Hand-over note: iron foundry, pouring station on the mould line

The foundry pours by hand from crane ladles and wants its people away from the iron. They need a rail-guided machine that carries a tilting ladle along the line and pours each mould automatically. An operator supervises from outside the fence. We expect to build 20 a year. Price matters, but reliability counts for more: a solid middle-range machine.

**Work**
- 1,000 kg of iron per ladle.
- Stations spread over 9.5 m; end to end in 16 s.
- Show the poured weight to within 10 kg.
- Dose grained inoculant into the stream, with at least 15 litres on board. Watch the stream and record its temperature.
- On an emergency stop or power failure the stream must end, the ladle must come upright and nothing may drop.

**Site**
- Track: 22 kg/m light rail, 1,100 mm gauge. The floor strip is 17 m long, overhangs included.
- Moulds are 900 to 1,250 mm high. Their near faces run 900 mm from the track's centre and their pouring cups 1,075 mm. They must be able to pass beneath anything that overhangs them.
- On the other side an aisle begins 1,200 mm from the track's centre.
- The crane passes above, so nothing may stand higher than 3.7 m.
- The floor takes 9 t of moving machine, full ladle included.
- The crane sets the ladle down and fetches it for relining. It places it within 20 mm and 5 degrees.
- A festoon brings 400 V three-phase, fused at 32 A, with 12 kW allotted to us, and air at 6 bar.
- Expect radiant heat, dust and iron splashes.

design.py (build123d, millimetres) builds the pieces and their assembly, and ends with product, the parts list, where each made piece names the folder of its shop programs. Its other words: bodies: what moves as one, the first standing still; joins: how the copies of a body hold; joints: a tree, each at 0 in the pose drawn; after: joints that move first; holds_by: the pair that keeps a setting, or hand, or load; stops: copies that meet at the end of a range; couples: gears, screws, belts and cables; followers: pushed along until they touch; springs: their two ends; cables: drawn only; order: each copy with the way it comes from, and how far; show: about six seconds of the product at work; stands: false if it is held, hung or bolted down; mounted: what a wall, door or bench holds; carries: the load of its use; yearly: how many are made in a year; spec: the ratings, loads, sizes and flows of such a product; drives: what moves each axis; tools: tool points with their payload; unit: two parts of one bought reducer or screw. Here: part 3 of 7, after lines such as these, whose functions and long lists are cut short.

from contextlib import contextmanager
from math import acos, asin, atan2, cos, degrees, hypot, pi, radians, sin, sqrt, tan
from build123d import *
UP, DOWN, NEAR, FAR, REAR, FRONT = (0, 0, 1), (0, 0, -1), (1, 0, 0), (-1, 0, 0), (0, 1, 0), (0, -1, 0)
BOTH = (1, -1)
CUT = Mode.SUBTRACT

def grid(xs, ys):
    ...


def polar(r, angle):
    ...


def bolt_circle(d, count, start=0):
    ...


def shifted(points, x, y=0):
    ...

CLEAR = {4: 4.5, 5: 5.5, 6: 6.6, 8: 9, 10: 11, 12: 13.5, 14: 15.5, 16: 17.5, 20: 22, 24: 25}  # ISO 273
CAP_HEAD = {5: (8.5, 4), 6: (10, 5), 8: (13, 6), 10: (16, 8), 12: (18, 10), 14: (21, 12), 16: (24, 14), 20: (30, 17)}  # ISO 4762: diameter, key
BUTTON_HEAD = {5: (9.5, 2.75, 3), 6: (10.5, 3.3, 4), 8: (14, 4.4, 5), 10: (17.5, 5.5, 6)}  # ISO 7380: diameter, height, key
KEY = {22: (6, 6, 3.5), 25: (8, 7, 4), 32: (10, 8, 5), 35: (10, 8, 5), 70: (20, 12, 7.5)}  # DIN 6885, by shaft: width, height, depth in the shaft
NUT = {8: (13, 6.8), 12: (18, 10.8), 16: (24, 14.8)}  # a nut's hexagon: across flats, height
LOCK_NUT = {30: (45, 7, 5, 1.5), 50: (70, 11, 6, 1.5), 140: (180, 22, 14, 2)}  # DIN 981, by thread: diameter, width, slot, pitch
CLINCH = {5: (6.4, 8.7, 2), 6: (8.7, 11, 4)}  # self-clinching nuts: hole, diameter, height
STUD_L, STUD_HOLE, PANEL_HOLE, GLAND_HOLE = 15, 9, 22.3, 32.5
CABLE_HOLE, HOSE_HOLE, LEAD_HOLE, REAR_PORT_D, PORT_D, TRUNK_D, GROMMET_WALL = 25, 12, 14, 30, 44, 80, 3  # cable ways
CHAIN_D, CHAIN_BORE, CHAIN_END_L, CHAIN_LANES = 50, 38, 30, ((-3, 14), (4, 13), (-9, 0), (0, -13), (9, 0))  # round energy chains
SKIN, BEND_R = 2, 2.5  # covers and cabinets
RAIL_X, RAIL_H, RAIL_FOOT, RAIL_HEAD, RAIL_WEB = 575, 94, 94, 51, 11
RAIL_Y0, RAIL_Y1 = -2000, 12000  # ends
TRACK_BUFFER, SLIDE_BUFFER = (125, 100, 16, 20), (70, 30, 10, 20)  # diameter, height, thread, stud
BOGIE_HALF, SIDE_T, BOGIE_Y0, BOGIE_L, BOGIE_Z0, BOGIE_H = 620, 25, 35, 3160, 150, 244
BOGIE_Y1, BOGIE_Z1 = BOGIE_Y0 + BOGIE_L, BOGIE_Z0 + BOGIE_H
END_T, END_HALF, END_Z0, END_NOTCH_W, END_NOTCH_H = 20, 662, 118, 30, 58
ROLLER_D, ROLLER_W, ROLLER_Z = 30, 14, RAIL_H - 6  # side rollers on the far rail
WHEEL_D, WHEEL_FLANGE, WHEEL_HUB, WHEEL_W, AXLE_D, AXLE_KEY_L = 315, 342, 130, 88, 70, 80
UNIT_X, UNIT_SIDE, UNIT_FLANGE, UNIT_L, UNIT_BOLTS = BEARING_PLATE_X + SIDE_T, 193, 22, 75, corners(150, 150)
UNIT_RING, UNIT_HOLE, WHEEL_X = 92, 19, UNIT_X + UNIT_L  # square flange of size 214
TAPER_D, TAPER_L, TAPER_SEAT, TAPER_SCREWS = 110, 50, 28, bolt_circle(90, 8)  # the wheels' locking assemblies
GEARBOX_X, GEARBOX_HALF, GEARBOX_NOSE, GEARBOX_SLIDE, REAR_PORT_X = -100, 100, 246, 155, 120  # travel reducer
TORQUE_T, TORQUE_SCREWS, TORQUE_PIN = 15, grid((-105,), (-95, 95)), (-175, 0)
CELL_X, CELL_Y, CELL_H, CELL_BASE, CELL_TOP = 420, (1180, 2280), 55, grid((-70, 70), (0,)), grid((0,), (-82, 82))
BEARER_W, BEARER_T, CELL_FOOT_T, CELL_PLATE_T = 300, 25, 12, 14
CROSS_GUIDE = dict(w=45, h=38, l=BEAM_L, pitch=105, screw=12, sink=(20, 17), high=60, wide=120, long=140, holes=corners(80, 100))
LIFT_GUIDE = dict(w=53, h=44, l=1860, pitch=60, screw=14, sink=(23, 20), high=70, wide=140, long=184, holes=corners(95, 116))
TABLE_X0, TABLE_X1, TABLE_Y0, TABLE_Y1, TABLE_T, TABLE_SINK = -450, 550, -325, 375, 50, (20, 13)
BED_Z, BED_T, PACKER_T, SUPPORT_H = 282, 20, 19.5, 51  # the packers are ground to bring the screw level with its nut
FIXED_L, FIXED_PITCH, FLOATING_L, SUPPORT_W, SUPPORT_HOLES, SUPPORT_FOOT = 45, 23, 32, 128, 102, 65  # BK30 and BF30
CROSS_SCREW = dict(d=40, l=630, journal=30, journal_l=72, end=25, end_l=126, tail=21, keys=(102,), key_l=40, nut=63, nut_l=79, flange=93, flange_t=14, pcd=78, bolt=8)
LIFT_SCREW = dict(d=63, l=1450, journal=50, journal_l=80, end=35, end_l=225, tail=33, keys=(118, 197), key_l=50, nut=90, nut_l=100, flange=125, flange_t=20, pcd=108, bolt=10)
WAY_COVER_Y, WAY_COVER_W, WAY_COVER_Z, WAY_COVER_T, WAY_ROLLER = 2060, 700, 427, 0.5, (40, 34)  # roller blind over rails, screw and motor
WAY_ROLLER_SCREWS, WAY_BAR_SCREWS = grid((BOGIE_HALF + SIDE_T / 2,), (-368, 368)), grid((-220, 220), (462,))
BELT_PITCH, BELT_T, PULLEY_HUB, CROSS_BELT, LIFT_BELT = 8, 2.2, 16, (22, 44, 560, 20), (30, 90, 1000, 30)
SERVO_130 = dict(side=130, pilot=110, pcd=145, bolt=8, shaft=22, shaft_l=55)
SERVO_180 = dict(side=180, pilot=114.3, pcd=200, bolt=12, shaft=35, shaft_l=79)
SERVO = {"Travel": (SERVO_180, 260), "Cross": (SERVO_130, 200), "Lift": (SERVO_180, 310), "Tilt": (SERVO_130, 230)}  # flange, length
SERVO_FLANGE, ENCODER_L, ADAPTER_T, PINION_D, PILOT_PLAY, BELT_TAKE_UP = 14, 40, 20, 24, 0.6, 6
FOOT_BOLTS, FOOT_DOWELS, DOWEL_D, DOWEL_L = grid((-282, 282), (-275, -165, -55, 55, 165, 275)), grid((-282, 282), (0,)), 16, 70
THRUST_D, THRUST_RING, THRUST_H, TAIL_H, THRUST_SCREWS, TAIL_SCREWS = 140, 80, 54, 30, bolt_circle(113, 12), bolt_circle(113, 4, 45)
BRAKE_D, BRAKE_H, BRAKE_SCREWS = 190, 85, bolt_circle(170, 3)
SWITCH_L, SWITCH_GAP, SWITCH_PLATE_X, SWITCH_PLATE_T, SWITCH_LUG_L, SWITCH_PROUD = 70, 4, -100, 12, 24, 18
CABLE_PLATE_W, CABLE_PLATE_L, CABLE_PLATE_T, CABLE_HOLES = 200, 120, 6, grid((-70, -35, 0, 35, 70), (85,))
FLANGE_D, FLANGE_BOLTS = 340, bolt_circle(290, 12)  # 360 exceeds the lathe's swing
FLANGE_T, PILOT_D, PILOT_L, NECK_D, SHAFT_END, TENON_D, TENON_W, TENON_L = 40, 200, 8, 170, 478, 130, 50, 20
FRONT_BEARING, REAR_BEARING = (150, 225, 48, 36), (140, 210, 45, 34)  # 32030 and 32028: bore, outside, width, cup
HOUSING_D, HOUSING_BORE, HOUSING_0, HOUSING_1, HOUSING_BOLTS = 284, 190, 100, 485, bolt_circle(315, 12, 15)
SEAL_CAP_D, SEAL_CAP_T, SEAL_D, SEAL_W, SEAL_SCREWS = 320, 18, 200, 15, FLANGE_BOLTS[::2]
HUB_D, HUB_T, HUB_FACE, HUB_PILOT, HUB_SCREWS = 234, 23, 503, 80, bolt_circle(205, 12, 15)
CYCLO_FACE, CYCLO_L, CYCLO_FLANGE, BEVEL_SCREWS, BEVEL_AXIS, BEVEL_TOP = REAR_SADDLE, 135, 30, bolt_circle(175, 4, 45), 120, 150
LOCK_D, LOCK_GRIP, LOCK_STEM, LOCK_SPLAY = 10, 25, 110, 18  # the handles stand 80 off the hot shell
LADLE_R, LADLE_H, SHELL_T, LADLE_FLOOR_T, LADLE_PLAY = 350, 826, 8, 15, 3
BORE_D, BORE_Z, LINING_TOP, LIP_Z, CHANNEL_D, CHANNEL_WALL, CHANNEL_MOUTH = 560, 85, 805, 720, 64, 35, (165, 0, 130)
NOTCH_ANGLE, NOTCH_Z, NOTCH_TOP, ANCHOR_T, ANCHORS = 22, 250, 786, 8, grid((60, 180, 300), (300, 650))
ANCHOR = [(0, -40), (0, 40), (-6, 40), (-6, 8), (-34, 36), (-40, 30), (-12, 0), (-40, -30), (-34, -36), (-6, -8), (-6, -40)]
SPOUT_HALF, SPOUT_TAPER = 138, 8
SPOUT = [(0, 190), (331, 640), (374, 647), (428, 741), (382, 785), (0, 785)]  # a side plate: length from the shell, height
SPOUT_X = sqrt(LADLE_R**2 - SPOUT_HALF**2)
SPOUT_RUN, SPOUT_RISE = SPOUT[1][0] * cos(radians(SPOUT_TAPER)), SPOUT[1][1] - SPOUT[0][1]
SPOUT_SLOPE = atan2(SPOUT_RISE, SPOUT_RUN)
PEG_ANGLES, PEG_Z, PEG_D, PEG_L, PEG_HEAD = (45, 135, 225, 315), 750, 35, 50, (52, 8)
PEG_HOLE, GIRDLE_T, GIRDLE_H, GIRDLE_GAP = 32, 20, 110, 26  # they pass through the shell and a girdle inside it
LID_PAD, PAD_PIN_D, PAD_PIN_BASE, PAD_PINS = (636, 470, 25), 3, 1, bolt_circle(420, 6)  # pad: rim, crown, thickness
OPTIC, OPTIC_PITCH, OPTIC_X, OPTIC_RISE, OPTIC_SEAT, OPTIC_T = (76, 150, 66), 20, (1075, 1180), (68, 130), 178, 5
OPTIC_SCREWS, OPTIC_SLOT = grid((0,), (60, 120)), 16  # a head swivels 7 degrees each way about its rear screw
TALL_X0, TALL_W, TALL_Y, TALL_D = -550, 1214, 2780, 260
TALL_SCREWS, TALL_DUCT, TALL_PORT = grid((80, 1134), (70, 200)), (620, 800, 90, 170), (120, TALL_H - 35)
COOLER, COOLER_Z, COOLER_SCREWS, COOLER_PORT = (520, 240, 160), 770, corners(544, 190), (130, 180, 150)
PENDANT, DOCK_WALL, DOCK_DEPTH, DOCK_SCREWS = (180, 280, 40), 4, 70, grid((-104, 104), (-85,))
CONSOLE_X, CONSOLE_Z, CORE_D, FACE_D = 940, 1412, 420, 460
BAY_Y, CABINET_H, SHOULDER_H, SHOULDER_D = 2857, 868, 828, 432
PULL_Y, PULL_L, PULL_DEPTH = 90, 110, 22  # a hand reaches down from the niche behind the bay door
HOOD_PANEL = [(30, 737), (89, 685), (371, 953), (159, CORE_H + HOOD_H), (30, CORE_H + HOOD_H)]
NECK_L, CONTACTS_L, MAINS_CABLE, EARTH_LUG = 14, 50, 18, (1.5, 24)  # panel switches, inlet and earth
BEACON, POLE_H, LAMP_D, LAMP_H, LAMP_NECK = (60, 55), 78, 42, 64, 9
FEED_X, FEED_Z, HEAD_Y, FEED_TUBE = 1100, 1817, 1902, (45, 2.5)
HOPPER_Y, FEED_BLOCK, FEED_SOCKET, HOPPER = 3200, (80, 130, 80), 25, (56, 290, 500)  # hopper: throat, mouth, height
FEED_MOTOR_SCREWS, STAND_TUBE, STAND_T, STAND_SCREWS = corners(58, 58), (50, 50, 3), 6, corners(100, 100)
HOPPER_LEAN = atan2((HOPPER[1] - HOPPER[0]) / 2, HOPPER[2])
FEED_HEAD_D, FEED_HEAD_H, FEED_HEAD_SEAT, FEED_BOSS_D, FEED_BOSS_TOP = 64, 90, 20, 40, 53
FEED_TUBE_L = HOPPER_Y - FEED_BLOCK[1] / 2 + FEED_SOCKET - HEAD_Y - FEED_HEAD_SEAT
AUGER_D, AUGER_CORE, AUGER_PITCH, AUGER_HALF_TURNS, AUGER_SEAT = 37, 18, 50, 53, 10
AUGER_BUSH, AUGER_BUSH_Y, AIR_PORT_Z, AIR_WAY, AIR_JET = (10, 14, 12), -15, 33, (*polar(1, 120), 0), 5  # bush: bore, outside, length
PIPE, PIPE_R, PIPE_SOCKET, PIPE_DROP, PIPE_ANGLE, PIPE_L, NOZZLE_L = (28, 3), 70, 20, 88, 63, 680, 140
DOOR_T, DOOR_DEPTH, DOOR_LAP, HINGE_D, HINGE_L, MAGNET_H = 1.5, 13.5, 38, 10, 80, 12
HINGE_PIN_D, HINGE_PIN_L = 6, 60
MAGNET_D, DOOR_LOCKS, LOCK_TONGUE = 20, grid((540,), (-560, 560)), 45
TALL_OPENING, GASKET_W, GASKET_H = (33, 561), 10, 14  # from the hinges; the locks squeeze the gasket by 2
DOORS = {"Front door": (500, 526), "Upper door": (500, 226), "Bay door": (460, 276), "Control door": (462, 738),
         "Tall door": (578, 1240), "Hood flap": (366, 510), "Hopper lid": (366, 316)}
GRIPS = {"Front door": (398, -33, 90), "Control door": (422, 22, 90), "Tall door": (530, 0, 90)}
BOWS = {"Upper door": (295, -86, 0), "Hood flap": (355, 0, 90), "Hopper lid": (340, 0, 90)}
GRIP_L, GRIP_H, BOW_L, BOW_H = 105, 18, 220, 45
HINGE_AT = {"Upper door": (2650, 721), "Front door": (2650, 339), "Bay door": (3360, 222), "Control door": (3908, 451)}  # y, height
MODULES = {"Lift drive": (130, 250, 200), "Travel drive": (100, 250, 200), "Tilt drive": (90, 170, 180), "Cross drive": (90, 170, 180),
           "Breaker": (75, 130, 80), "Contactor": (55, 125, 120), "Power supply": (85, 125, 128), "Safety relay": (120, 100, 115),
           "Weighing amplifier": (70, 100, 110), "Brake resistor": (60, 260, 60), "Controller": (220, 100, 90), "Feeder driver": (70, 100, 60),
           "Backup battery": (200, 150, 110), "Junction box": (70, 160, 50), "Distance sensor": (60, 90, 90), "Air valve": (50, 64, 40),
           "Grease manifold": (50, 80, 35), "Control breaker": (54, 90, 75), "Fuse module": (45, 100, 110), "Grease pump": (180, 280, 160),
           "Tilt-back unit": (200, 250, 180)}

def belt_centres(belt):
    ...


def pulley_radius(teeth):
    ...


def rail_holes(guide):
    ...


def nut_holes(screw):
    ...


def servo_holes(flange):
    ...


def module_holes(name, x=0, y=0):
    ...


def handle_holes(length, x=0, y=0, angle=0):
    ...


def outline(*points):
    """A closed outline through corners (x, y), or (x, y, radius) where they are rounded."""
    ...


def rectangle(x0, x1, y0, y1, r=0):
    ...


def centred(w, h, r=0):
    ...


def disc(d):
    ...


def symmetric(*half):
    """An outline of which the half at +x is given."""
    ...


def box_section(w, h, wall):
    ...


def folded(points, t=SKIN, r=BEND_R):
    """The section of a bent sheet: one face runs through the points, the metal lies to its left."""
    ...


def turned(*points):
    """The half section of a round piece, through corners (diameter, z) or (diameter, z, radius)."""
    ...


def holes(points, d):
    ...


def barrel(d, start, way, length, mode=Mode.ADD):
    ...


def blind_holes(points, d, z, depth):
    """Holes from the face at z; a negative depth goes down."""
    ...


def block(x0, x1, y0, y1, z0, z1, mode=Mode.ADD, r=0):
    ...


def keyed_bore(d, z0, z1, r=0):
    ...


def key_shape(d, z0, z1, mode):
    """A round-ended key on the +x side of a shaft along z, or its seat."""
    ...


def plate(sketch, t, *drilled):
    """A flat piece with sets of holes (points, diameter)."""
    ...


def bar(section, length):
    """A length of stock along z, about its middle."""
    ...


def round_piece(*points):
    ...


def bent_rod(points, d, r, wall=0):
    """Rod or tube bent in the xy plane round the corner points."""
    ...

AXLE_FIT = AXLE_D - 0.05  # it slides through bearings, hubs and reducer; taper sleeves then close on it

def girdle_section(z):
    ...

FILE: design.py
def make_hood_panel():
    return plate(outline(*HOOD_PANEL), SKIN)


def door(name):
    """A folded tray. The hinges' axis runs along y at x = 0, and the wall lies at z = 0."""
    (wide, high), x0, relief = DOORS[name], HINGE_D / 2, 2 * DOOR_T + 1
    with BuildPart() as tray:
        across_x = folded([(x0 + wide, 1), (x0 + wide, DOOR_DEPTH), (x0, DOOR_DEPTH), (x0, 1)], DOOR_T, DOOR_T)
        across_y = folded([(high / 2, 1), (high / 2, DOOR_DEPTH), (-high / 2, DOOR_DEPTH), (-high / 2, 1)], DOOR_T, DOOR_T)
        extrude(Plane.XZ * across_x, high / 2 - relief, REAR, both=True)
        extrude(Plane.YZ.offset(x0 + wide / 2) * across_y, wide / 2 - relief, NEAR, both=True)
        for handles, length in ((GRIPS, GRIP_L), (BOWS, BOW_L)):
            if name in handles:
                holes(handle_holes(length, *handles[name]), CLEAR[5])
        if name == "Tall door":
            holes(DOOR_LOCKS, PANEL_HOLE)
        if name == "Bay door":  # its upper rim stops short of the finger pull
            block(HINGE_AT[name][0] - BAY_Y - PULL_Y - PULL_L, x0 + wide, -high, relief - high / 2, 0, DOOR_DEPTH, CUT)
    return tray.part


def make_front_door():
    return door("Front door")


def make_upper_door():
    return door("Upper door")


def make_bay_door():
    return door("Bay door")


def make_control_door():
    return door("Control door")


def make_tall_door():
    return door("Tall door")


def make_hood_flap():
    return door("Hood flap")


def make_hopper_lid():
    return door("Hopper lid")


# Inoculant feeder

def make_stand_foot():
    return plate(centred(130, 130, 8), STAND_T, (STAND_SCREWS, CLEAR[6]), ([(0, 0)], 10))


STAND_L = FEED_Z - FEED_BLOCK[2] / 2 - CONSOLE_Z - STAND_T


def make_stand_tube():
    return bar(box_section(*STAND_TUBE), STAND_L)


FEED_BORE, FEED_GRUB_Y = FEED_TUBE[0] - 2 * FEED_TUBE[1], FEED_SOCKET / 2 - FEED_BLOCK[1] / 2


def make_feed_block():
    wide, long, high = FEED_BLOCK
    with BuildPart() as body:
        Box(*FEED_BLOCK)
        barrel(FEED_BORE, (0, -long / 2, 0), REAR, long, CUT)
        barrel(FEED_TUBE[0] + 0.5, (0, -long / 2, 0), REAR, FEED_SOCKET, CUT)
        barrel(FEED_BORE - 4, (0, 0, 0), UP, high / 2, CUT)
        barrel(8, (0, FEED_GRUB_Y, 0), NEAR, wide / 2, CUT)
        for x, z in FEED_MOTOR_SCREWS:
            barrel(5, (x, long / 2, z), FRONT, 15, CUT)
    return body.part


def make_hopper_wall():
    throat, mouth, high = HOPPER
    return plate(symmetric((throat / 2, 0), (mouth / 2, high / cos(HOPPER_LEAN))), SKIN)


def make_feed_tube():
    return plate(disc(FEED_TUBE[0]), FEED_TUBE_L, ([(0, 0)], FEED_BORE))


FEED_HEAD = [(0, 18), (PIPE[0] + 0.5, 18), (PIPE[0] + 0.5, -FEED_HEAD_H / 2), (FEED_HEAD_D - 4, -FEED_HEAD_H / 2), (FEED_HEAD_D, 2 - FEED_HEAD_H / 2),
             (FEED_HEAD_D, FEED_HEAD_H / 2 - 2), (FEED_HEAD_D - 4, FEED_HEAD_H / 2), (FEED_BOSS_D, FEED_HEAD_H / 2, 1),
             (FEED_BOSS_D, FEED_BOSS_TOP - 2), (FEED_BOSS_D - 4, FEED_BOSS_TOP), (0, FEED_BOSS_TOP)]
PIPE_GRUB_Z = (PIPE_SOCKET - FEED_HEAD_H) / 2


def make_feed_head():
    with BuildPart() as head:
        revolve(turned(*FEED_HEAD), Axis.Z)
        for d, y in ((FEED_TUBE[0] + 0.5, FEED_HEAD_SEAT), (FEED_BORE, AUGER_BUSH_Y), (AUGER_BUSH[1], AUGER_BUSH_Y - AUGER_BUSH[2])):
            barrel(d, (0, y, 0), REAR, FEED_HEAD_D, CUT)
        barrel(8, (0, 0, PIPE_GRUB_Z), FAR, FEED_HEAD_D, CUT)
        barrel(8, (0, 0, AIR_PORT_Z), AIR_WAY, FEED_HEAD_D, CUT)
        barrel(AIR_JET, (0, 0, 0), UP, AIR_PORT_Z, CUT)  # blows the grain down the pipe
    return head.part


PIPE_WAY = (-sin(radians(PIPE_ANGLE)), -cos(radians(PIPE_ANGLE)))
DOSING_PIPE = [(0, 0), (0, -PIPE_DROP), (PIPE_L * PIPE_WAY[0], PIPE_L * PIPE_WAY[1] - PIPE_DROP)]


def make_dosing_pipe():
    return bent_rod(DOSING_PIPE, PIPE[0], PIPE_R, PIPE[1])


NOZZLE = [(PIPE[0] + 0.5, 0), (32, 0), (34, 1), (34, 70), (25, NOZZLE_L), (20, NOZZLE_L), (20, PIPE_SOCKET), (PIPE[0] + 0.5, PIPE_SOCKET)]


def make_nozzle():
    return round_piece(*NOZZLE)


# Standard parts

def hexagon(across_flats, z0, z1, mode=Mode.ADD):
    extrude(Plane.XY.offset(z0) * outline(*bolt_circle(across_flats / cos(pi / 6), 6)), z1 - z0, UP, mode=mode)


def socket_screw(d, length, key, *head):
    """A screw under a head through the corners (diameter, z), the last of which lies on its top."""
    top = head[-1][1]
    with BuildPart() as screw:
        revolve(turned((0, -length), (d - 1.2, -length), (d, 0.6 - length), *head, (0, top)), Axis.Z)
        hexagon(key, top - 0.42 * d, top, CUT)
    return screw.part


def make_cap_screw(d, length):
    head, key = CAP_HEAD[d]
    return socket_screw(d, length, key, (d, 0), (head, 0), (head, 0.9 * d), (head - 0.2 * d, d))


def make_button_screw(d, length):
    head, high, key = BUTTON_HEAD[d]
    return socket_screw(d, length, key, (d, 0), (head, 0), (head, 0.2 * high), (0.8 * head, 0.7 * high), (0.5 * head, high))


def make_set_screw(d, length):
    return socket_screw(d, length, d / 2, (d, 0))


def make_hexagon_bolt(d, length):
    with BuildPart() as bolt:
        revolve(turned((0, -length), (d - 1.2, -length), (d, 0.6 - length), (d, 0), (0, 0)), Axis.Z)
        hexagon(1.5 * d, 0, 0.625 * d)
    return bolt.part


def hexagon_nut(d, high, collar=0):
    with BuildPart() as nut:
        hexagon(NUT[d][0], 0, high)
        barrel(NUT[d][0] - 1.5, (0, 0, 0), UP, high + collar)
        holes([(0, 0)], d)
    return nut.part


def make_prevailing_nut(d):
    return hexagon_nut(d, NUT[d][1], 0.3 * d)


def make_switch_nut():
    return hexagon_nut(12, 6)


def make_dowel():
    return round_piece((0, 0), (DOWEL_D - 3.2, 0), (DOWEL_D, 1.6), (DOWEL_D, DOWEL_L - 1.6), (DOWEL_D - 3.2, DOWEL_L), (0, DOWEL_L))


def make_clinch_stud():
    return round_piece((0, 0), (6, 0), (6, STUD_L - 0.6), (4.8, STUD_L), (0, STUD_L))


def make_flange_nut():
    with BuildPart() as nut:
        revolve(turned((0, 0), (14.2, 0), (14.2, 1.1), (9.8, 2), (0, 2)), Axis.Z)
        hexagon(10, 0, 6)
        holes([(0, 0)], 6)
    return nut.part


def make_clinch_nut(d):
    hole, outside, high = CLINCH[d]
    return round_piece((d, -0.9), (hole, -0.9), (hole, 0), (outside, 0), (outside, high), (d, high))


def grommet(hole, wall, bore=None):
    bore, lip = bore or hole - 2 * GROMMET_WALL, hole + GROMMET_WALL
    return round_piece((bore, -2), (hole, -2), (lip, 0), (hole, 0), (hole, wall), (lip, wall), (hole, wall + 2), (bore, wall + 2))


def make_cord_grip(d):
    return grommet(CABLE_HOLE, CABLE_PLATE_T, d)


def make_rear_grommet():
    return grommet(REAR_PORT_D, END_T)


def make_hose_grommet():
    return grommet(HOSE_HOLE, SKIN)


def make_lead_grommet():
    return grommet(LEAD_HOLE, SKIN)


def make_port_grommet():
    return grommet(PORT_D, SKIN)


def make_trunk_grommet():
    return grommet(TRUNK_D, 2 * SKIN)


def parallel_key(shaft, length):
    wide, high, _ = KEY[shaft]
    with BuildPart() as key:
        with BuildSketch():
            SlotOverall(length, wide)
        extrude(amount=high)
        chamfer(key.edges().filter_by(Axis.Z, reverse=True), 0.035 * wide)
    return key.part


def make_axle_key():
    return parallel_key(AXLE_D, AXLE_KEY_L)


def make_cross_key():
    return parallel_key(CROSS_SCREW["end"], CROSS_SCREW["key_l"])


def make_lift_key():
    return parallel_key(LIFT_SCREW["end"], LIFT_SCREW["key_l"])


def lock_nut(thread):
    outside, wide, slot, _ = LOCK_NUT[thread]
    with BuildPart() as nut:
        revolve(turned((thread, 0), (outside - slot, 0), (outside, slot / 3), (outside, wide), (thread, wide)), Axis.Z)
        with PolarLocations(outside / 2, 4):
            Box(slot, slot, 2 * wide, mode=CUT)
    return nut.part


def make_cross_lock_nut():
    return lock_nut(CROSS_SCREW["journal"])


def make_lift_lock_nut():
    return lock_nut(LIFT_SCREW["journal"])


def make_tilt_lock_nut():
    return lock_nut(REAR_BEARING[0])


def buffer(d, high, thread, stud):
    return round_piece((0, -stud), (thread, -stud), (thread, 0), (d, 0), (d, high, d / 10), (0, high))


def make_track_buffer():
    return buffer(*TRACK_BUFFER)


def make_slide_buffer():
    return buffer(*SLIDE_BUFFER)


def make_side_roller():
    return round_piece((0, -20), (12, -20), (12, 0), (20, 0), (20, 1), (ROLLER_D, 1, 1), (ROLLER_D, ROLLER_W + 1, 1), (0, ROLLER_W + 1))


def make_grease_nipple():
    with BuildPart() as nipple:
        revolve(turned((0, -5.5), (8, -5.5), (8, 3), (4.8, 4), (4.8, 6), (6.5, 7.5), (4, 10), (0, 10)), Axis.Z)
        hexagon(9, 0, 3)
    return nipple.part


def make_air_fitting():
    with BuildPart() as fitting:
        revolve(turned((0, -7), (8, -7), (8, 0), (11, 0), (11, 18), (0, 18)), Axis.Z)
        hexagon(12, 0, 7)
        holes([(0, 0)], 4)
    return fitting.part


def make_lock_pin():
    tip = -LOCK_GRIP - 9.6
    with BuildPart() as pin:
        revolve(turned((0, tip), (LOCK_D - 2, tip), (LOCK_D, tip + 1), (LOCK_D, 0), (14, 0), (14, LOCK_STEM), (0, LOCK_STEM)), Axis.Z)
        block(-20, 20, -7.5, 7.5, LOCK_STEM, LOCK_STEM + 15, r=7)
        barrel(8, (0, 0, LOCK_STEM), UP, 19)
        with Locations(*[(side * (LOCK_D / 2 - 0.9), 0, -LOCK_GRIP - 1.7) for side in BOTH]):
            Sphere(1.9)
    return pin.part


def make_rail():
    web, head = RAIL_WEB / 2, RAIL_HEAD / 2
    return bar(symmetric((RAIL_FOOT / 2, 0), (RAIL_FOOT / 2, 6), (web, 16, 6), (web, RAIL_H - 27, 6), (head, RAIL_H - 21), (head, RAIL_H, 8)), RAIL_Y1 - RAIL_Y0)


# Bearings, guides and screws

def make_axle_bearing_housing():
    with BuildPart() as housing:
        extrude(centred(UNIT_SIDE, UNIT_SIDE, 20), UNIT_FLANGE, UP)
        revolve(turned((0, UNIT_FLANGE), (165, UNIT_FLANGE), (155, UNIT_L - 20, 8), (0, UNIT_L - 20)), Axis.Z)
        holes([(0, 0)], UNIT_RING + 0.1)
        blind_holes([(0, 0)], UNIT_RING + 20.1, 12, 31)
        holes(UNIT_BOLTS, UNIT_HOLE)
    return housing.part


def make_axle_bearing_ring():
    """The inner ring with its adapter sleeve and slotted nut, drawn tight on the axle."""
    with BuildPart() as ring:
        revolve(turned((AXLE_FIT, 3), (UNIT_RING, 3), (UNIT_RING, 12), (UNIT_RING + 20, 12), (UNIT_RING + 20, 43), (UNIT_RING, 43),
                       (UNIT_RING, UNIT_L), (AXLE_FIT, UNIT_L)), Axis.Z)
        with Locations((0, 0, UNIT_L)), PolarLocations(UNIT_RING / 2, 4):
            Box(7, 8, 24, mode=CUT)
        block(0, AXLE_D / 2 + 5, -1, 1, 0, UNIT_L, CUT)  # the sleeve's slit
    return ring.part


def make_locking_assembly():
    """Two slit taper rings and their eight screws, drawn tight between axle and wheel."""
    with BuildPart() as rings:
        extrude(disc(TAPER_D), TAPER_L, UP)
        holes([(0, 0)], AXLE_FIT)
        extrude(Rot(0, 0, 180 / len(TAPER_SCREWS)) * rectangle(0, TAPER_D, -1, 1), TAPER_L, UP, mode=CUT)
        with BuildSketch(Plane.XY.offset(TAPER_L)), Locations(*TAPER_SCREWS):
            Circle(CAP_HEAD[10][0] / 2)
            RegularPolygon(CAP_HEAD[10][1] / 2, 6, major_radius=False, mode=CUT)
        extrude(amount=10)
    return rings.part


def bearing_race(size):
    """The outer raceway of a taper roller bearing whose cone has its back at z = 0."""
    _, outside, wide, cup = size
    return (outside - 9, wide - cup), (outside - 9 - 0.6 * cup, wide)


def bearing_cone(size):
    (bore, _, wide, _), (large, small) = size, bearing_race(size)
    return round_piece((bore, 0, 3), (bore + 36, 0), (large[0] - 0.02, large[1]), (small[0] + 1.78, wide - 3), (bore + 14, wide - 3), (bore + 14, wide), (bore, wide))


def bearing_cup(size):
    large, small = bearing_race(size)
    return round_piece(large, (size[1], large[1]), (size[1], small[1], 2.5), small)


def make_front_bearing_cone():
    return bearing_cone(FRONT_BEARING)


def make_front_bearing_cup():
    return bearing_cup(FRONT_BEARING)


def make_rear_bearing_cone():
    return bearing_cone(REAR_BEARING)


def make_rear_bearing_cup():
    return bearing_cup(REAR_BEARING)


def make_shaft_seal():
    return round_piece((NECK_D + 3, 0), (SEAL_D + 0.4, 0), (SEAL_D + 0.4, SEAL_W), (SEAL_D - 6, SEAL_W), (SEAL_D - 6, 3), (NECK_D + 8, 3), (NECK_D + 8, SEAL_W - 2),
                       (NECK_D + 3, SEAL_W - 2), (NECK_D - 1, SEAL_W - 4), (NECK_D - 1, SEAL_W - 5))


def guide_section(guide, play=0):
    half, high = guide["w"] / 2 + play, guide["h"]
    return symmetric((half, 0), (half, 0.3 * high), (half - 5, 0.42 * high), (half - 5, 0.55 * high), (half, 0.67 * high), (half, high - 3), (half - 3, high + play))


def guide_rail(guide):
    with BuildPart() as rail:
        extrude(Plane.YZ * guide_section(guide), guide["l"] / 2, NEAR, both=True)
        with Locations(*[(x, y, guide["h"]) for x, y in rail_holes(guide)]):
            CounterBoreHole(guide["screw"] / 2 + 1, guide["sink"][0] / 2, guide["sink"][1])
    return rail.part


def guide_block(guide):
    long, wide, high = guide["long"] / 2, guide["wide"] / 2, guide["high"]
    with BuildPart() as carriage:
        block(-long, long, 18 - wide, wide - 18, 10, high - 2)
        block(20 - long, long - 20, -wide, wide, high - 22, high)
        extrude(Plane.YZ * guide_section(guide, 0.04), long, NEAR, both=True, mode=CUT)
        holes(guide["holes"], guide["screw"])
    return carriage.part


def make_cross_guide_rail():
    return guide_rail(CROSS_GUIDE)


def make_cross_guide_block():
    return guide_block(CROSS_GUIDE)


def make_lift_guide_rail():
    return guide_rail(LIFT_GUIDE)


def make_lift_guide_block():
    return guide_block(LIFT_GUIDE)


def ball_screw(screw):
    d, l, journal, end, tip, tail = screw["d"], screw["l"], screw["journal"], screw["end"], screw["end_l"], -screw["l"] - screw["tail"]
    with BuildPart() as spindle:
        revolve(turned((0, tail), (journal - 2, tail), (journal + 0.02, tail + 1), (journal + 0.02, -l), (d, -l), (d, 0), (journal, 0), (journal, screw["journal_l"]),
                       (end, screw["journal_l"]), (end, tip - 1), (end - 2, tip), (0, tip)), Axis.Z)
        for z in screw["keys"]:
            key_shape(end, z - screw["key_l"] / 2, z + screw["key_l"] / 2, CUT)
    return spindle.part


def ball_nut(screw, safety_nut=0):
    flat = screw["nut"] / 2 + 3
    with BuildPart() as nut:
        barrel(screw["flange"], (0, 0, 0), DOWN, screw["flange_t"])
        block(-flat, flat, -screw["flange"], screw["flange"], -screw["flange_t"], 0, Mode.INTERSECT)
        barrel(screw["nut"], (0, 0, screw["nut_l"]), DOWN, screw["nut_l"] + screw["flange_t"] + safety_nut)
        holes([(0, 0)], screw["d"] + 0.1)
        holes(nut_holes(screw), CLEAR[screw["bolt"]])
    return nut.part


def make_cross_ball_screw():
    return ball_screw(CROSS_SCREW)


def make_cross_ball_nut():
    return ball_nut(CROSS_SCREW)


def make_lift_ball_screw():
    return ball_screw(LIFT_SCREW)


def make_lift_ball_nut():
    return ball_nut(LIFT_SCREW, safety_nut=50)


def support_block(length, columns):
    """A BK30 or BF30 pedestal; the screw runs along z, and y is up."""
    seat, half = SUPPORT_FOOT - SUPPORT_H, SUPPORT_W / 2
    with BuildPart() as support:
        extrude(symmetric((half, -SUPPORT_H), (half, 27), (38, 27), (38, 38)), length, UP)
        holes([(0, 0)], CROSS_SCREW["journal"] + 14.1)
        for x, z in grid((-SUPPORT_HOLES / 2, SUPPORT_HOLES / 2), columns):
            barrel(14, (x, seat, length / 2 + z), FRONT, SUPPORT_FOOT, CUT)
            barrel(20, (x, seat, length / 2 + z), REAR, SUPPORT_FOOT, CUT)
    return support.part


def inner_ring(screw, length):
    return plate(disc(screw["journal"] + 14), length, ([(0, 0)], screw["journal"]))


def make_fixed_bearing_housing():
    return support_block(FIXED_L, (-FIXED_PITCH / 2, FIXED_PITCH / 2))


def make_fixed_bearing_ring():
    return inner_ring(CROSS_SCREW, FIXED_L)


def make_floating_bearing_housing():
    return support_block(FLOATING_L, (0,))


def make_floating_bearing_ring():
    return inner_ring(CROSS_SCREW, 16)

def make_thrust_bearing_housing():
    return plate(disc(THRUST_D), THRUST_H, ([(0, 0)], THRUST_RING + 0.1), (THRUST_SCREWS, CLEAR[10]))


def make_thrust_bearing_ring():
    return plate(disc(THRUST_RING), THRUST_H, ([(0, 0)], LIFT_SCREW["journal"]))


def make_tail_bearing_housing():
    return plate(disc(THRUST_D), TAIL_H, ([(0, 0)], LIFT_SCREW["journal"] + 14.1), (TAIL_SCREWS, CLEAR[10]))


def make_tail_bearing_ring():
    return inner_ring(LIFT_SCREW, 20)


# Roller blind over the cross slide

WAY_ROLLER_X, WAY_BAR_X = BOGIE_HALF + SIDE_T - WAY_ROLLER[0], TABLE_X1 + 20


def make_way_cover_roller():
    half, (wide, high) = WAY_COVER_W / 2, WAY_ROLLER
    with BuildPart() as case:
        extrude(Plane.XZ * rectangle(WAY_ROLLER_X, WAY_ROLLER_X + wide, BOGIE_Z1, BOGIE_Z1 + high), half + 8, REAR, both=True)
        block(BOGIE_HALF, BOGIE_HALF + SIDE_T, -half - 28, half + 28, BOGIE_Z1, BOGIE_Z1 + 3, r=3)
        holes(WAY_ROLLER_SCREWS, CLEAR[6])
    return case.part


def make_way_cover_band():
    with BuildPart() as band:
        block(WAY_BAR_X, WAY_ROLLER_X, -WAY_COVER_W / 2, WAY_COVER_W / 2, WAY_COVER_Z - WAY_COVER_T / 2, WAY_COVER_Z + WAY_COVER_T / 2)
    return band.part


def make_way_cover_bar():
    y, z = WAY_BAR_SCREWS[1]
    with BuildPart() as end:
        block(TABLE_X1, WAY_BAR_X, -WAY_COVER_W / 2, WAY_COVER_W / 2, WAY_COVER_Z - 1, WAY_COVER_Z + 1.5)
        block(TABLE_X1, TABLE_X1 + 3, -y - 12, y + 12, WAY_COVER_Z, z + 12)
        for point in WAY_BAR_SCREWS:
            barrel(CLEAR[6], (TABLE_X1, *point), NEAR, 3, CUT)
    return end.part


# Belts

def pulley_hub(teeth, bore):
    return min(bore + 30, 2 * pulley_radius(teeth) - 10)


def pulley(teeth, width, bore, hub_flange=False, end_flange=False):
    radius, length = pulley_radius(teeth), PULLEY_HUB + width + 5
    with BuildPart() as wheel:
        with BuildSketch(Plane.XY.offset(PULLEY_HUB)):
            Circle(radius)
            with PolarLocations(radius - 0.8, teeth):
                Circle(2.7, mode=CUT)
        extrude(amount=width + 5)
        barrel(pulley_hub(teeth, bore), (0, 0, 0), UP, PULLEY_HUB)
        for z in [PULLEY_HUB] * hub_flange + [length - 1.5] * end_flange:
            barrel(2 * radius + 8, (0, 0, z), UP, 1.5)
        keyed_bore(bore, 0, length)
        barrel(8, (0, 0, PULLEY_HUB / 2), REAR, radius, CUT)
    return wheel.part


def make_cross_motor_pulley():
    return pulley(CROSS_BELT[0], CROSS_BELT[3], SERVO_130["shaft"], hub_flange=True, end_flange=True)


def make_cross_screw_pulley():
    return pulley(CROSS_BELT[1], CROSS_BELT[3], CROSS_SCREW["end"])


def make_lift_motor_pulley():
    return pulley(LIFT_BELT[0], LIFT_BELT[3], SERVO_180["shaft"], end_flange=True)


def make_lift_screw_pulley():
    return pulley(LIFT_BELT[1], LIFT_BELT[3], LIFT_SCREW["end"], hub_flange=True)


def toothed_belt(belt):
    """Round the screw's pulley at the origin and the motor's on +x."""
    small, large, apart = pulley_radius(belt[0]), pulley_radius(belt[1]), belt_centres(belt)
    leaves = degrees(acos((large - small) / apart))
    with BuildPart() as loop:
        with BuildSketch():
            for grow, mode in ((BELT_T, Mode.ADD), (0, CUT)):
                big = [polar(large + grow, a) for a in (leaves, 180, -leaves)]
                little = shifted([polar(small + grow, a) for a in (-leaves, 0, leaves)], apart)
                with BuildLine():
                    ThreePointArc(*big)
                    Line(big[-1], little[0])
                    ThreePointArc(*little)
                    Line(little[-1], big[0])
                make_face(mode=mode)
        extrude(amount=belt[3])
    return loop.part


def make_cross_belt():
    return toothed_belt(CROSS_BELT)


def make_lift_belt():
    return toothed_belt(LIFT_BELT)


# Motors, reducers and brake

def servo_socket(axis):
    """The mouth of a servo's socket, on the +x side of its encoder."""
    flange, length = SERVO[axis]
    return flange["side"] / 2 + 5, 0, -length - ENCODER_L / 2


def servo_stator(axis):
    flange, length = SERVO[axis]
    side, relief = flange["side"], flange["pcd"] / sqrt(8) - CAP_HEAD[flange["bolt"]][0] / 2 - 3
    with BuildPart() as stator:
        with BuildSketch():
            Rectangle(side - 4, 2 * relief)
            Rectangle(2 * relief, side - 4)
        extrude(amount=-length)
        extrude(centred(side, side, 10), SERVO_FLANGE, DOWN)
        barrel(flange["pilot"], (0, 0, 0), UP, 4)
        revolve(turned((0, -length), (0.8 * side, -length), (0.8 * side, -length - ENCODER_L, 4), (0, -length - ENCODER_L)), Axis.Z)
        barrel(26, servo_socket(axis), FAR, side / 4)
        blind_holes([(0, 0)], flange["shaft"] + 0.1, 4, -length)
        blind_holes([(0, 0)], side / 2 + 1, -30, 90 - length)
        holes(servo_holes(flange), CLEAR[flange["bolt"]])
    return stator.part


def servo_rotor(axis):
    flange, length = SERVO[axis]
    d, tip, core = flange["shaft"], flange["shaft_l"], flange["side"] / 2
    with BuildPart() as rotor:
        revolve(turned((0, 5 - length), (d, 5 - length), (d, 60 - length), (core, 60 - length), (core, -30), (d, -30), (d, tip - 1), (d - 2, tip), (0, tip)), Axis.Z)
        key_shape(d, 0.3 * tip, tip - 3, Mode.ADD)
    return rotor.part


def make_travel_motor():
    return servo_stator("Travel")


def make_travel_rotor():
    return servo_rotor("Travel")


def make_cross_motor():
    return servo_stator("Cross")


def make_cross_rotor():
    return servo_rotor("Cross")


def make_lift_motor():
    return servo_stator("Lift")


def make_lift_rotor():
    return servo_rotor("Lift")


def make_tilt_motor():
    return servo_stator("Tilt")


def make_tilt_rotor():
    return servo_rotor("Tilt")


def input_pinion(flange, reach):
    """The hollow input shaft of a reducer, in the frame of its servo."""
    with BuildPart() as sleeve:
        barrel(PINION_D, (0, 0, 8), UP, reach - 8)
        barrel(flange["shaft"] + 20, (0, 0, 8), UP, flange["shaft_l"])
        keyed_bore(flange["shaft"], 8, flange["shaft_l"] + 2)
    return sleeve.part


def motor_adapter(flange, x, z, neck, length):
    """The neck and flange on a reducer's +x side."""
    barrel(neck, (x, 0, z), FAR, length)
    extrude(Plane.YZ.offset(x) * Pos(0, z) * centred(flange["side"], flange["side"], 10), ADAPTER_T, FAR)
    barrel(flange["pilot"] + 0.04, (x, 0, z), FAR, 5, CUT)
    barrel(flange["shaft"] + 10, (x, 0, z), FAR, 8, CUT)
    barrel(flange["shaft"] + 20.1, (x - 8, 0, z), FAR, flange["shaft_l"], CUT)
    barrel(PINION_D + 0.1, (x, 0, z), FAR, x, CUT)
    for u, v in servo_holes(flange):
        barrel(flange["bolt"], (x, u, z + v), FAR, ADAPTER_T, CUT)


def make_travel_reducer_case():
    with BuildPart() as case:
        block(-130, 150, -120, 120, -GEARBOX_HALF, GEARBOX_HALF, r=20)
        motor_adapter(SERVO_180, GEARBOX_NOSE, 0, 160, GEARBOX_NOSE - 150)
        holes([(0, 0)], AXLE_D + 30.1)
        blind_holes([(0, 0)], 202, -25, 50)
        blind_holes(TORQUE_SCREWS, 16, GEARBOX_HALF, -30)
    return case.part


def make_travel_reducer_output():
    with BuildPart() as output:
        barrel(AXLE_D + 30, (0, 0, -GEARBOX_HALF - 5), UP, 2 * GEARBOX_HALF + 10)
        barrel(200, (0, 0, -25), UP, 50)
        keyed_bore(AXLE_D, -GEARBOX_HALF - 5, GEARBOX_HALF + 5)
    return output.part


def make_travel_reducer_input():
    return input_pinion(SERVO_180, GEARBOX_NOSE - 100.1)


CYCLO_OUTPUT_D, CYCLO_OUTPUT_L, CYCLO_INPUT_D, BEVEL_SHAFT, BEVEL_FLANGE = 244, 70, 60, 32, 15


def make_tilt_reducer_case():
    bore = CYCLO_OUTPUT_D + 0.1
    with BuildPart() as case:
        revolve(turned((bore, -15), (HOUSING_D - 2, -15), (HOUSING_D - 0.05, -14), (HOUSING_D - 0.05, 0), (FLANGE_D, 0), (FLANGE_D, CYCLO_FLANGE),
                       (HOUSING_D, CYCLO_FLANGE), (HOUSING_D, CYCLO_L, 12), (CYCLO_INPUT_D + 0.1, CYCLO_L), (CYCLO_INPUT_D + 0.1, CYCLO_OUTPUT_L),
                       (bore, CYCLO_OUTPUT_L), (bore, 45), (bore + 16, 45), (bore + 16, 15), (bore, 15)), Axis.Z)
        holes(HOUSING_BOLTS, CLEAR[12])
        blind_holes(BEVEL_SCREWS, 10, CYCLO_L, -24)
    return case.part


def make_tilt_reducer_output():
    face = HUB_FACE - CYCLO_FACE
    with BuildPart() as output:
        barrel(CYCLO_OUTPUT_D, (0, 0, face), UP, CYCLO_OUTPUT_L - face)
        barrel(CYCLO_OUTPUT_D + 16, (0, 0, 15), UP, 30)  # its crossed roller bearing
        blind_holes([(0, 0)], HUB_PILOT, face, 6)
        blind_holes(HUB_SCREWS, 12, face, 26)
    return output.part


def make_tilt_reducer_input():
    with BuildPart() as sleeve:
        barrel(CYCLO_INPUT_D, (0, 0, CYCLO_OUTPUT_L), UP, CYCLO_L - CYCLO_OUTPUT_L - 4.1)
        keyed_bore(BEVEL_SHAFT, CYCLO_L - 60, CYCLO_L)
    return sleeve.part


def make_bevel_gearbox_case():
    with BuildPart() as case:
        revolve(turned((0, -4), (CYCLO_INPUT_D, -4), (CYCLO_INPUT_D, 0), (200, 0), (200, BEVEL_FLANGE), (130, BEVEL_FLANGE), (130, BEVEL_AXIS + 65, 10),
                       (0, BEVEL_AXIS + 65)), Axis.Z)
        motor_adapter(SERVO_130, BEVEL_TOP, BEVEL_AXIS, 96, BEVEL_TOP)
        blind_holes([(0, 0)], BEVEL_SHAFT + 0.1, -4, BEVEL_AXIS + 40)
        blind_holes(BEVEL_SCREWS, CLEAR[10], 0, BEVEL_FLANGE)
    return case.part


def make_bevel_gearbox_output():
    with BuildPart() as shaft:
        barrel(BEVEL_SHAFT, (0, 0, -58), UP, BEVEL_AXIS + 94)
        key_shape(BEVEL_SHAFT, -55, -8, Mode.ADD)
    return shaft.part


def make_bevel_gearbox_input():
    return input_pinion(SERVO_130, BEVEL_TOP - BEVEL_SHAFT / 2 - 1)


def make_brake_body():
    with BuildPart() as body:
        revolve(turned((62, 0), (BRAKE_D, 0), (BRAKE_D, BRAKE_H, 2), (62, BRAKE_H), (62, 25), (152, 25), (152, 12), (62, 12)), Axis.Z)
        barrel(16, (0, BRAKE_D / 2 - 5, 60), REAR, 20)  # its socket
        holes(BRAKE_SCREWS, CLEAR[8])
    return body.part


def make_brake_disc():
    with BuildPart() as rotor:
        revolve(turned((0, 1), (60, 1), (60, 12), (150, 12), (150, 25), (60, 25), (60, 54), (0, 54)), Axis.Z)
        keyed_bore(LIFT_SCREW["end"], 0, 54)
    return rotor.part


FEED_MOTOR_L = 78


def make_feeder_motor():
    with BuildPart() as case:
        extrude(centred(76, 76, 6), 30, DOWN)
        revolve(turned((0, -30), (68, -30), (68, -FEED_MOTOR_L, 4), (0, -FEED_MOTOR_L)), Axis.Z)
        barrel(FEED_BORE - 0.1, (0, 0, 0), UP, 3)
        blind_holes([(0, 0)], 12.1, 3, -40)
        holes(FEED_MOTOR_SCREWS, CLEAR[5])
    return case.part


def make_feeder_shaft():
    return round_piece((0, -37), (12, -37), (12, 4), (18, 4), (18, 10), (12, 10), (12, 28), (0, 28))


def make_dosing_screw():
    """The flight is left-handed, so feeding tightens the core on the motor's thread."""
    core = HOPPER_Y + FEED_BLOCK[1] / 2 - AUGER_SEAT - HEAD_Y - AUGER_BUSH_Y - 3
    with BuildPart() as flight:
        with BuildLine() as path:
            Helix(AUGER_PITCH, AUGER_PITCH / 2, AUGER_D / 4, lefthand=True)
        sweep(Plane.XZ * rectangle(AUGER_CORE / 2 - 1, AUGER_D / 2, 0, 3), path.line, is_frenet=True)
    with BuildPart() as auger:
        journal, tip = AUGER_BUSH[0] - 0.1, core + AUGER_BUSH[2]
        revolve(turned((0, 0), (AUGER_CORE, 0), (AUGER_CORE, core), (journal, core), (journal, tip - 3), (journal - 4, tip), (0, tip)), Axis.Z)
        with Locations(*[Pos(0, 0, 25 + k * AUGER_PITCH / 2) * Rot(0, 0, 180 * k + 45) for k in range(AUGER_HALF_TURNS)]):
            add(flight.part)
        blind_holes([(0, 0)], 12, 0, 22)
    return auger.part


def make_auger_bush():
    bore, outside, length = AUGER_BUSH
    return plate(disc(outside + 0.05), length, ([(0, 0)], bore))


# Lining and lid pad

def make_lining():
    inner, taper = LADLE_R - SHELL_T, tan(radians(SPOUT_TAPER))
    floor, reach = SPOUT[0][1] + SHELL_T / cos(SPOUT_SLOPE), SPOUT_X + SPOUT_RUN
    side = [(SPOUT_X + u * cos(radians(SPOUT_TAPER)) - SHELL_T, z) for u, z in SPOUT[3:5]]
    wedge = outline((SPOUT_X - 20, NOTCH_Z + 1), (SPOUT_X + (NOTCH_Z + 1 - floor) / tan(SPOUT_SLOPE), NOTCH_Z + 1), (reach, floor + SPOUT_RISE), *side,
                    (SPOUT_X - 20, SPOUT[-1][1]))
    plan = outline(*[(SPOUT_X + u, s * (SPOUT_HALF - max(u, 0) * taper - 12 * (u < 6))) for s in BOTH for u in (-20, 5, 6, 450)[::s]])
    inlet, lip = Vector(CHANNEL_MOUTH), Vector(reach - 35, 0, LIP_Z + CHANNEL_D / 2)
    way = (lip - inlet).normalized()
    with BuildPart() as bath:  # a hood carries the teapot channel down to the floor, and a ramp in line with it lets the last iron out
        barrel(BORE_D, (0, 0, BORE_Z), UP, LADLE_H)
        barrel(CHANNEL_D + 2 * CHANNEL_WALL, inlet, way, BORE_D, CUT)
        extrude(Plane(inlet, REAR, way) * rectangle(-BORE_D, BORE_D, -BORE_D, 2 - CHANNEL_D / 2), BORE_D, way, both=True, mode=CUT)
    with BuildPart() as lining:
        extrude(Plane.XZ * wedge, SPOUT_HALF, REAR, both=True)
        extrude(plan, LADLE_H, UP, mode=Mode.INTERSECT)
        barrel(2 * inner, (0, 0, LADLE_FLOOR_T), UP, LINING_TOP - LADLE_FLOOR_T)
        add(bath.part, mode=CUT)
        revolve(girdle_section(PEG_Z), Axis.Z, 360 - 2 * GIRDLE_GAP, mode=CUT)
        barrel(CHANNEL_D, inlet, way, (lip - inlet).length, CUT)  # the teapot channel draws iron from under the slag
        trough = rectangle(-CHANNEL_D / 2 - 6, CHANNEL_D / 2 + 6, LIP_Z, LADLE_H + CHANNEL_D, CHANNEL_D / 2)
        extrude(Plane.YZ.offset(lip.X - CHANNEL_D) * trough, 250, NEAR, mode=CUT)
        for angle, z in ANCHORS:
            extrude(Rot(0, 0, angle) * Plane.XZ.location * Pos(inner, z) * outline(*ANCHOR), ANCHOR_T / 2, both=True, mode=CUT)
    return lining.part


def make_lining_anchor():
    return bar(outline(*ANCHOR), ANCHOR_T)


def make_lid_pad():
    """Covers the whole bath; its bevel swings clear of the rim."""
    rim, crown, thick = LID_PAD
    with BuildPart() as pad:
        revolve(turned((0, 0), (rim, 0), (rim, 2), (crown, thick), (0, thick)), Axis.Z)
        holes(PAD_PINS, PAD_PIN_D)
    return pad.part


def make_pad_pin():
    return round_piece((0, 0), (30, 0), (30, PAD_PIN_BASE), (PAD_PIN_D, PAD_PIN_BASE), (PAD_PIN_D, 28), (1, 30), (0, 30))


def make_pad_clip():
    return plate(disc(38), 0.5, ([(0, 0)], PAD_PIN_D))


# Door fittings

def hinge_half(bore, depth):
    """Half a barrel with its welding flat toward +x, and the pin's seat or socket."""
    with BuildPart() as half:
        extrude(disc(HINGE_D), HINGE_L / 2, UP)
        block(0, HINGE_D / 2, -4, 4, 0, HINGE_L / 2)
        barrel(bore, (0, 0, 0), UP, depth, CUT)
    return half.part


def make_hinge_pin():
    return round_piece((0, 0), (HINGE_PIN_D, 0), (HINGE_PIN_D, HINGE_PIN_L - 1), (HINGE_PIN_D - 2, HINGE_PIN_L), (0, HINGE_PIN_L))


def make_hinge_pin_half():
    return hinge_half(HINGE_PIN_D, HINGE_L / 2)


def make_hinge_socket_half():
    return hinge_half(HINGE_PIN_D + 0.25, HINGE_PIN_L - HINGE_L / 2 + 1)


def make_door_magnet():
    return plate(disc(MAGNET_D), MAGNET_H)


def make_door_gasket():
    """Drawn at its free height, about the middle of the gap between door and frame."""
    (wide, high), gap = DOORS["Tall door"], DOOR_DEPTH - DOOR_T
    with BuildPart() as gasket:
        with BuildSketch(Plane.XY.offset(gap / 2)), Locations((HINGE_D / 2 + wide / 2, 0)):
            RectangleRounded(wide - 10, high - 10, GASKET_W + 2)
            RectangleRounded(wide - 10 - 2 * GASKET_W, high - 10 - 2 * GASKET_W, 2, mode=CUT)
        extrude(amount=GASKET_H / 2, both=True)
    return gasket.part


def make_door_lock_body():
    inside = DOOR_DEPTH - DOOR_T
    return round_piece((10.1, 4), (30, 4), (30, inside), (22, inside), (22, 20), (10.1, 20))


def make_door_lock_cam():
    back = -SKIN - 0.3
    with BuildPart() as cam:
        revolve(turned((0, back), (14, back), (14, 4), (10, 4), (10, 20), (14, 20), (14, 22), (0, 22)), Axis.Z)
        block(-9, 9, -LOCK_TONGUE, 9, back - 4, back, r=4)
        block(-4, 4, -4, 4, 22, 28, r=1)  # takes an 8 mm square key
    return cam.part


def handle(length, high):
    with BuildPart() as bow:
        extrude(Plane.XZ * symmetric((length / 2, 0), (length / 2, high, 5)), 7, REAR, both=True)
        extrude(Plane.XZ * symmetric((length / 2 - 22, 0), (length / 2 - 22, high - 5, 3)), 7, REAR, both=True, mode=CUT)
        blind_holes(handle_holes(length), 5, 0, 12)
    return bow.part


def make_door_grip():
    return handle(GRIP_L, GRIP_H)


def make_bow_handle():
    return handle(BOW_L, BOW_H)


# Electrics

def terminal(name, x=0):
    """Where a cable leaves a module: the lower side of its plug strip."""
    _, high, deep = MODULES[name]
    return x, -high / 2 - 3, deep - 14


def make_module(name):
    wide, high, deep = MODULES[name]
    with BuildPart() as unit:
        extrude(centred(wide, high, 2), deep, UP)
        extrude(centred(0.6 * wide, high + 30, 3), 3, UP)
        block(4 - wide / 2, wide / 2 - 4, terminal(name)[1], 0, deep - 24, deep - 4)
        if name.endswith(("drive", "unit")):  # its supply comes in from above
            block(4 - wide / 2, wide / 2 - 4, 0, -terminal(name)[1], deep - 24, deep - 4)
        if "drive" in name or "resistor" in name:  # cooling channels
            with Locations((0, 0, 20)), GridLocations(12, 0, wide // 12 - 1, 1):
                Box(6, high, 26, mode=CUT)
        holes(module_holes(name), CLEAR[5])
    return unit.part


def make_load_cell():
    with BuildPart() as cell:
        extrude(centred(180, 90, 6), CELL_PLATE_T, UP)
        extrude(Plane.XY.offset(CELL_H) * centred(90, 200, 6), CELL_PLATE_T, DOWN)
        barrel(82, (0, 0, 0), UP, CELL_H)
        barrel(12, (0, 0, CELL_H / 2), REAR, 52)  # its cable outlet
        holes(CELL_BASE, CLEAR[12])
        holes(CELL_TOP, 12)
    return cell.part


def make_proximity_switch():
    return round_piece((0, 0), (12, 0), (12, SWITCH_L - 8), (10, SWITCH_L - 8), (10, SWITCH_L), (0, SWITCH_L))


OPTIC_FRONT = OPTIC_SEAT - 10 - OPTIC[1]
PURGE_PORT = (-22, OPTIC_SEAT + 2, 50)


def optical_head(lens):
    wide, long, high = OPTIC
    with BuildPart() as head:
        extrude(Plane.XZ.offset(-OPTIC_FRONT) * rectangle(-wide / 2, wide / 2, 0, high, 4), long, REAR)
        extrude(Plane.XZ.offset(-OPTIC_FRONT) * rectangle(4 - wide / 2, wide / 2 - 4, 4, high - 4, 2), 25, REAR, mode=CUT)
        barrel(lens, (0, OPTIC_FRONT + 15, high / 2), REAR, 10)
        barrel(14, (0, OPTIC_FRONT + long, high / 2), REAR, 12)  # its socket
        barrel(10, PURGE_PORT, FRONT, 12)  # push-in fitting for the purge air
        blind_holes(OPTIC_SCREWS, 6, 0, 10)
    return head.part


def make_stream_camera():
    return optical_head(40)


def make_pyrometer():
    return optical_head(28)


def make_touch_screen():
    """The body of the hand-held pendant."""
    wide, high, thick = PENDANT
    with BuildPart() as screen:
        extrude(centred(wide, high, 15), thick, UP)
        block(14 - wide / 2, wide / 2 - 14, 20 - high / 2, high / 2 - 80, thick - 1, thick, CUT, 2)
        block(wide / 2, wide / 2 + 3, -20, 50, 10, thick - 10)  # enabling switch
    return screen.part


DOCK_SOCKET = (0, -PENDANT[1] / 2 - DOCK_WALL - 10, 30)


def make_pendant_dock():
    (wide, high, thick), wall = PENDANT, DOCK_WALL
    half, (ear_x, ear_y) = wide / 2 + 0.5, DOCK_SCREWS[1]
    with BuildPart() as dock:
        block(-half - wall, half + wall, -high / 2 - wall, DOCK_DEPTH - high / 2, 0, thick + 1 + 2 * wall, r=4)
        block(-half, half, -high / 2, 0, wall, thick + 1 + wall, CUT)
        block(-ear_x - 9, ear_x + 9, ear_y - 12, ear_y + 12, 0, 3, r=3)
        barrel(16, DOCK_SOCKET, REAR, 10)
        holes(DOCK_SCREWS, CLEAR[5])
    return dock.part


COOLER_SOCKET = (-COOLER_PORT[0] - 60, -40, -12)


def make_cabinet_cooler():
    wide, high, deep = COOLER
    with BuildPart() as cooler:
        extrude(centred(wide, high, 8), deep, UP)
        extrude(centred(wide + 48, high, 5), 3, UP)
        with Locations((0, 0, deep)), GridLocations(wide / 2, 20, 2, 9):  # louvres of the outer air circuit
            Box(wide / 2 - 50, 8, 10, mode=CUT)
        barrel(16, COOLER_SOCKET, UP, -COOLER_SOCKET[2])
        holes(COOLER_SCREWS, CLEAR[6])
    return cooler.part


def make_duct_seal():
    x0, x1, y0, y1 = TALL_DUCT
    return plate(rectangle(x0 - 12, x1 + 12, y0 - 12, y1 + 12, 10), 20, *[([(x - TALL_X0, y - TALL_Y)], d) for x, y, d in DUCT_WAYS])


def panel_head(*head):
    """What stands on a panel, with its M22 neck through the wall."""
    return round_piece((0, -NECK_L), (22, -NECK_L), (22, 0), *head, (0, head[-1][1]))


def make_stop_button():
    return panel_head((30, 0), (30, 12), (20, 12), (20, 20), (40, 20), (40, 32, 8))


def make_main_switch_knob():
    with BuildPart() as knob:
        add(panel_head((64, 0), (64, 10, 2)))
        block(-7, 7, -28, 28, 10, 34, r=6)
    return knob.part


def make_pouring_handle():
    return round_piece((0, 0), (40, 0), (36, 10), (10, 20), (10, 35), (24, 42, 4), (24, 60, 8), (0, 60))


def make_pendant_stop():
    return round_piece((0, 0), (20, 0), (20, 10), (36, 10), (36, 22, 8), (0, 22))


def contact_block(wide, deep):
    with BuildPart() as body:
        extrude(centred(wide, wide, 3), deep, DOWN)
        blind_holes([(0, 0)], 22, 0, -NECK_L)
    return body.part


def make_stop_contacts():
    return contact_block(36, CONTACTS_L)


def make_main_switch_contacts():
    return contact_block(60, CONTACTS_L)


def make_beacon_pole():
    return panel_head((38, 0), (38, 8), (18, 12), (18, POLE_H - 8), (LAMP_D - 6, POLE_H - 2), (LAMP_D - 6, POLE_H))


def make_lamp():
    return round_piece((0, 0), (LAMP_D - 6, 0), (LAMP_D - 6, LAMP_NECK), (LAMP_D, LAMP_NECK, 1), (LAMP_D, LAMP_H, 2), (0, LAMP_H))


def panel_nut(d):
    with BuildPart() as nut:
        hexagon(d + 8, 0, 6)
        holes([(0, 0)], d)
    return nut.part


def make_beacon_nut():
    return panel_nut(22)


def make_door_lock_nut():
    return panel_nut(22)


def make_gland_nut():
    return panel_nut(32)


def make_chain_nut():
    return panel_nut(CHAIN_D)


def make_chain_end():
    return round_piece((CHAIN_BORE, -NECK_L), (CHAIN_D, -NECK_L), (CHAIN_D, 0), (CHAIN_D + 10, 0), (CHAIN_D + 10, CHAIN_END_L, 3), (CHAIN_BORE, CHAIN_END_L))


def make_earth_lug():
    thick, long = EARTH_LUG
    with BuildPart() as lug:
        block(-6, 6, -6, long, 0, thick, r=5)
        barrel(7, (0, long, 4), FRONT, long / 2)
        holes([(0, 0)], CLEAR[6])
    return lug.part


def make_mains_gland():
    with BuildPart() as gland:
        revolve(turned((0, -NECK_L), (32, -NECK_L), (32, 0), (36, 0), (36, 32, 6), (0, 32)), Axis.Z)
        hexagon(40, 0, 7)
        holes([(0, 0)], MAINS_CABLE)
    return gland.part


# Where each copy sits, what holds it and how it gets there, in the order of assembly

AT, BODY_OF, JOINS, STEPS, FASTENERS, DOOR_JOINTS, LOCK_JOINTS = {}, {}, [], [[]], {}, [], []
AWAY = 3500
# Each weldment is machined and coated before its bought parts go on, and all screws without a locking nut get thread locker
LOOPED_ON = "wound"  # the cross belt is slipped over the free ends of its pulleys with the motor slid in, then tensioned
STANDARD = {"Cap screw": "ISO4762", "Button screw": "ISO7380", "Set screw": "ISO4026", "Hexagon bolt": "ISO4017"}


def at(x, y, z, turn=0):
    return Pos(x, y, z) * Rot(0, 0, turn)


def aim(point, z_dir, x_dir=None):
    return Plane(origin=point, x_dir=x_dir, z_dir=z_dir).location


def across(x, y, z):
    """An upright plate across the rails; its thickness runs toward the front."""
    return aim((x, y, z), FRONT, NEAR)


def along(x, y, z):
    """An upright plate along the rails; its thickness runs toward the moulds."""
    return aim((x, y, z), NEAR, REAR)


def spot(frame, *point):
    return [round(v, 3) for v in (frame * Pos(*point or (0, 0, 0))).position]


def heading(frame, way=UP):
    return [round(v, 6) for v in (frame * Pos(way)).position - frame.position]


def piece_of(copy):
    return copy.rsplit("-", 1)[0]


def copies_of(name):
    return [copy for copy in AT if piece_of(copy) == name]


def copies(piece, name):
    return [AT[copy] * piece for copy in copies_of(name)]


def new_copy(name, body, frame):
    copy = f"{name}-{len(copies_of(name)) + 1}"
    AT[copy], BODY_OF[copy] = frame, body
    return copy


def step(put, way):
    """The way in is a direction, a list of moves from the place outward, or a word for what is formed in place."""
    if isinstance(way, str):
        STEPS[-1].append({"put": put, "in_place": way})
    elif isinstance(way[0], tuple):
        STEPS[-1].append({"put": put, "path": way})
    else:
        STEPS[-1].append({"put": put, "from": way, "travel": AWAY})
    return put


def join(how, these, others):
    JOINS.extend([copy, other, how] for copy in these for other in others)
    return these


def fit(name, body, way, *frames):
    return step([new_copy(name, body, frame) for frame in frames], way or heading(frames[0]))


def weld(name, others, way, *frames):
    return join("weld", fit(name, BODY_OF[others[0]], way, *frames), others)


def unit(way, *parts):
    """A bought unit, of parts (name, body, frame)."""
    return step([new_copy(*part) for part in parts], way)


def screws(d, length, body, frame, points, z, side=UP, way=None, kind="Cap screw"):
    """Screws whose heads bear at z of the frame, on its upper or lower side."""
    name = f"{kind} M{d}x{length}"
    FASTENERS[name] = {"bought": f"{STANDARD[kind]} M{d}x{length}"}
    return fit(name, body, way, *[frame * aim((x, y, z), side, NEAR) for x, y in points])


def set_screw(d, length, body, frame, shaft, z, side=REAR):
    return screws(d, length, body, frame * aim((0, 0, z), side), [(0, 0)], shaft / 2 + length, kind="Set screw")


def clinch_nuts(d, sheet, frame, points, z):
    # In the lower side of a sheet, at z of the frame. The press makes the sheet flow into the nut's groove, which locks it
    join("press", fit(f"Clinch nut M{d}", BODY_OF[sheet[0]], None, *[frame * aim((x, y, z), DOWN) for x, y in points]), sheet)


def grommets(name, wall, way, *frames):
    join("snap", fit(f"{name} grommet", BODY_OF[wall], way, *frames), [wall])
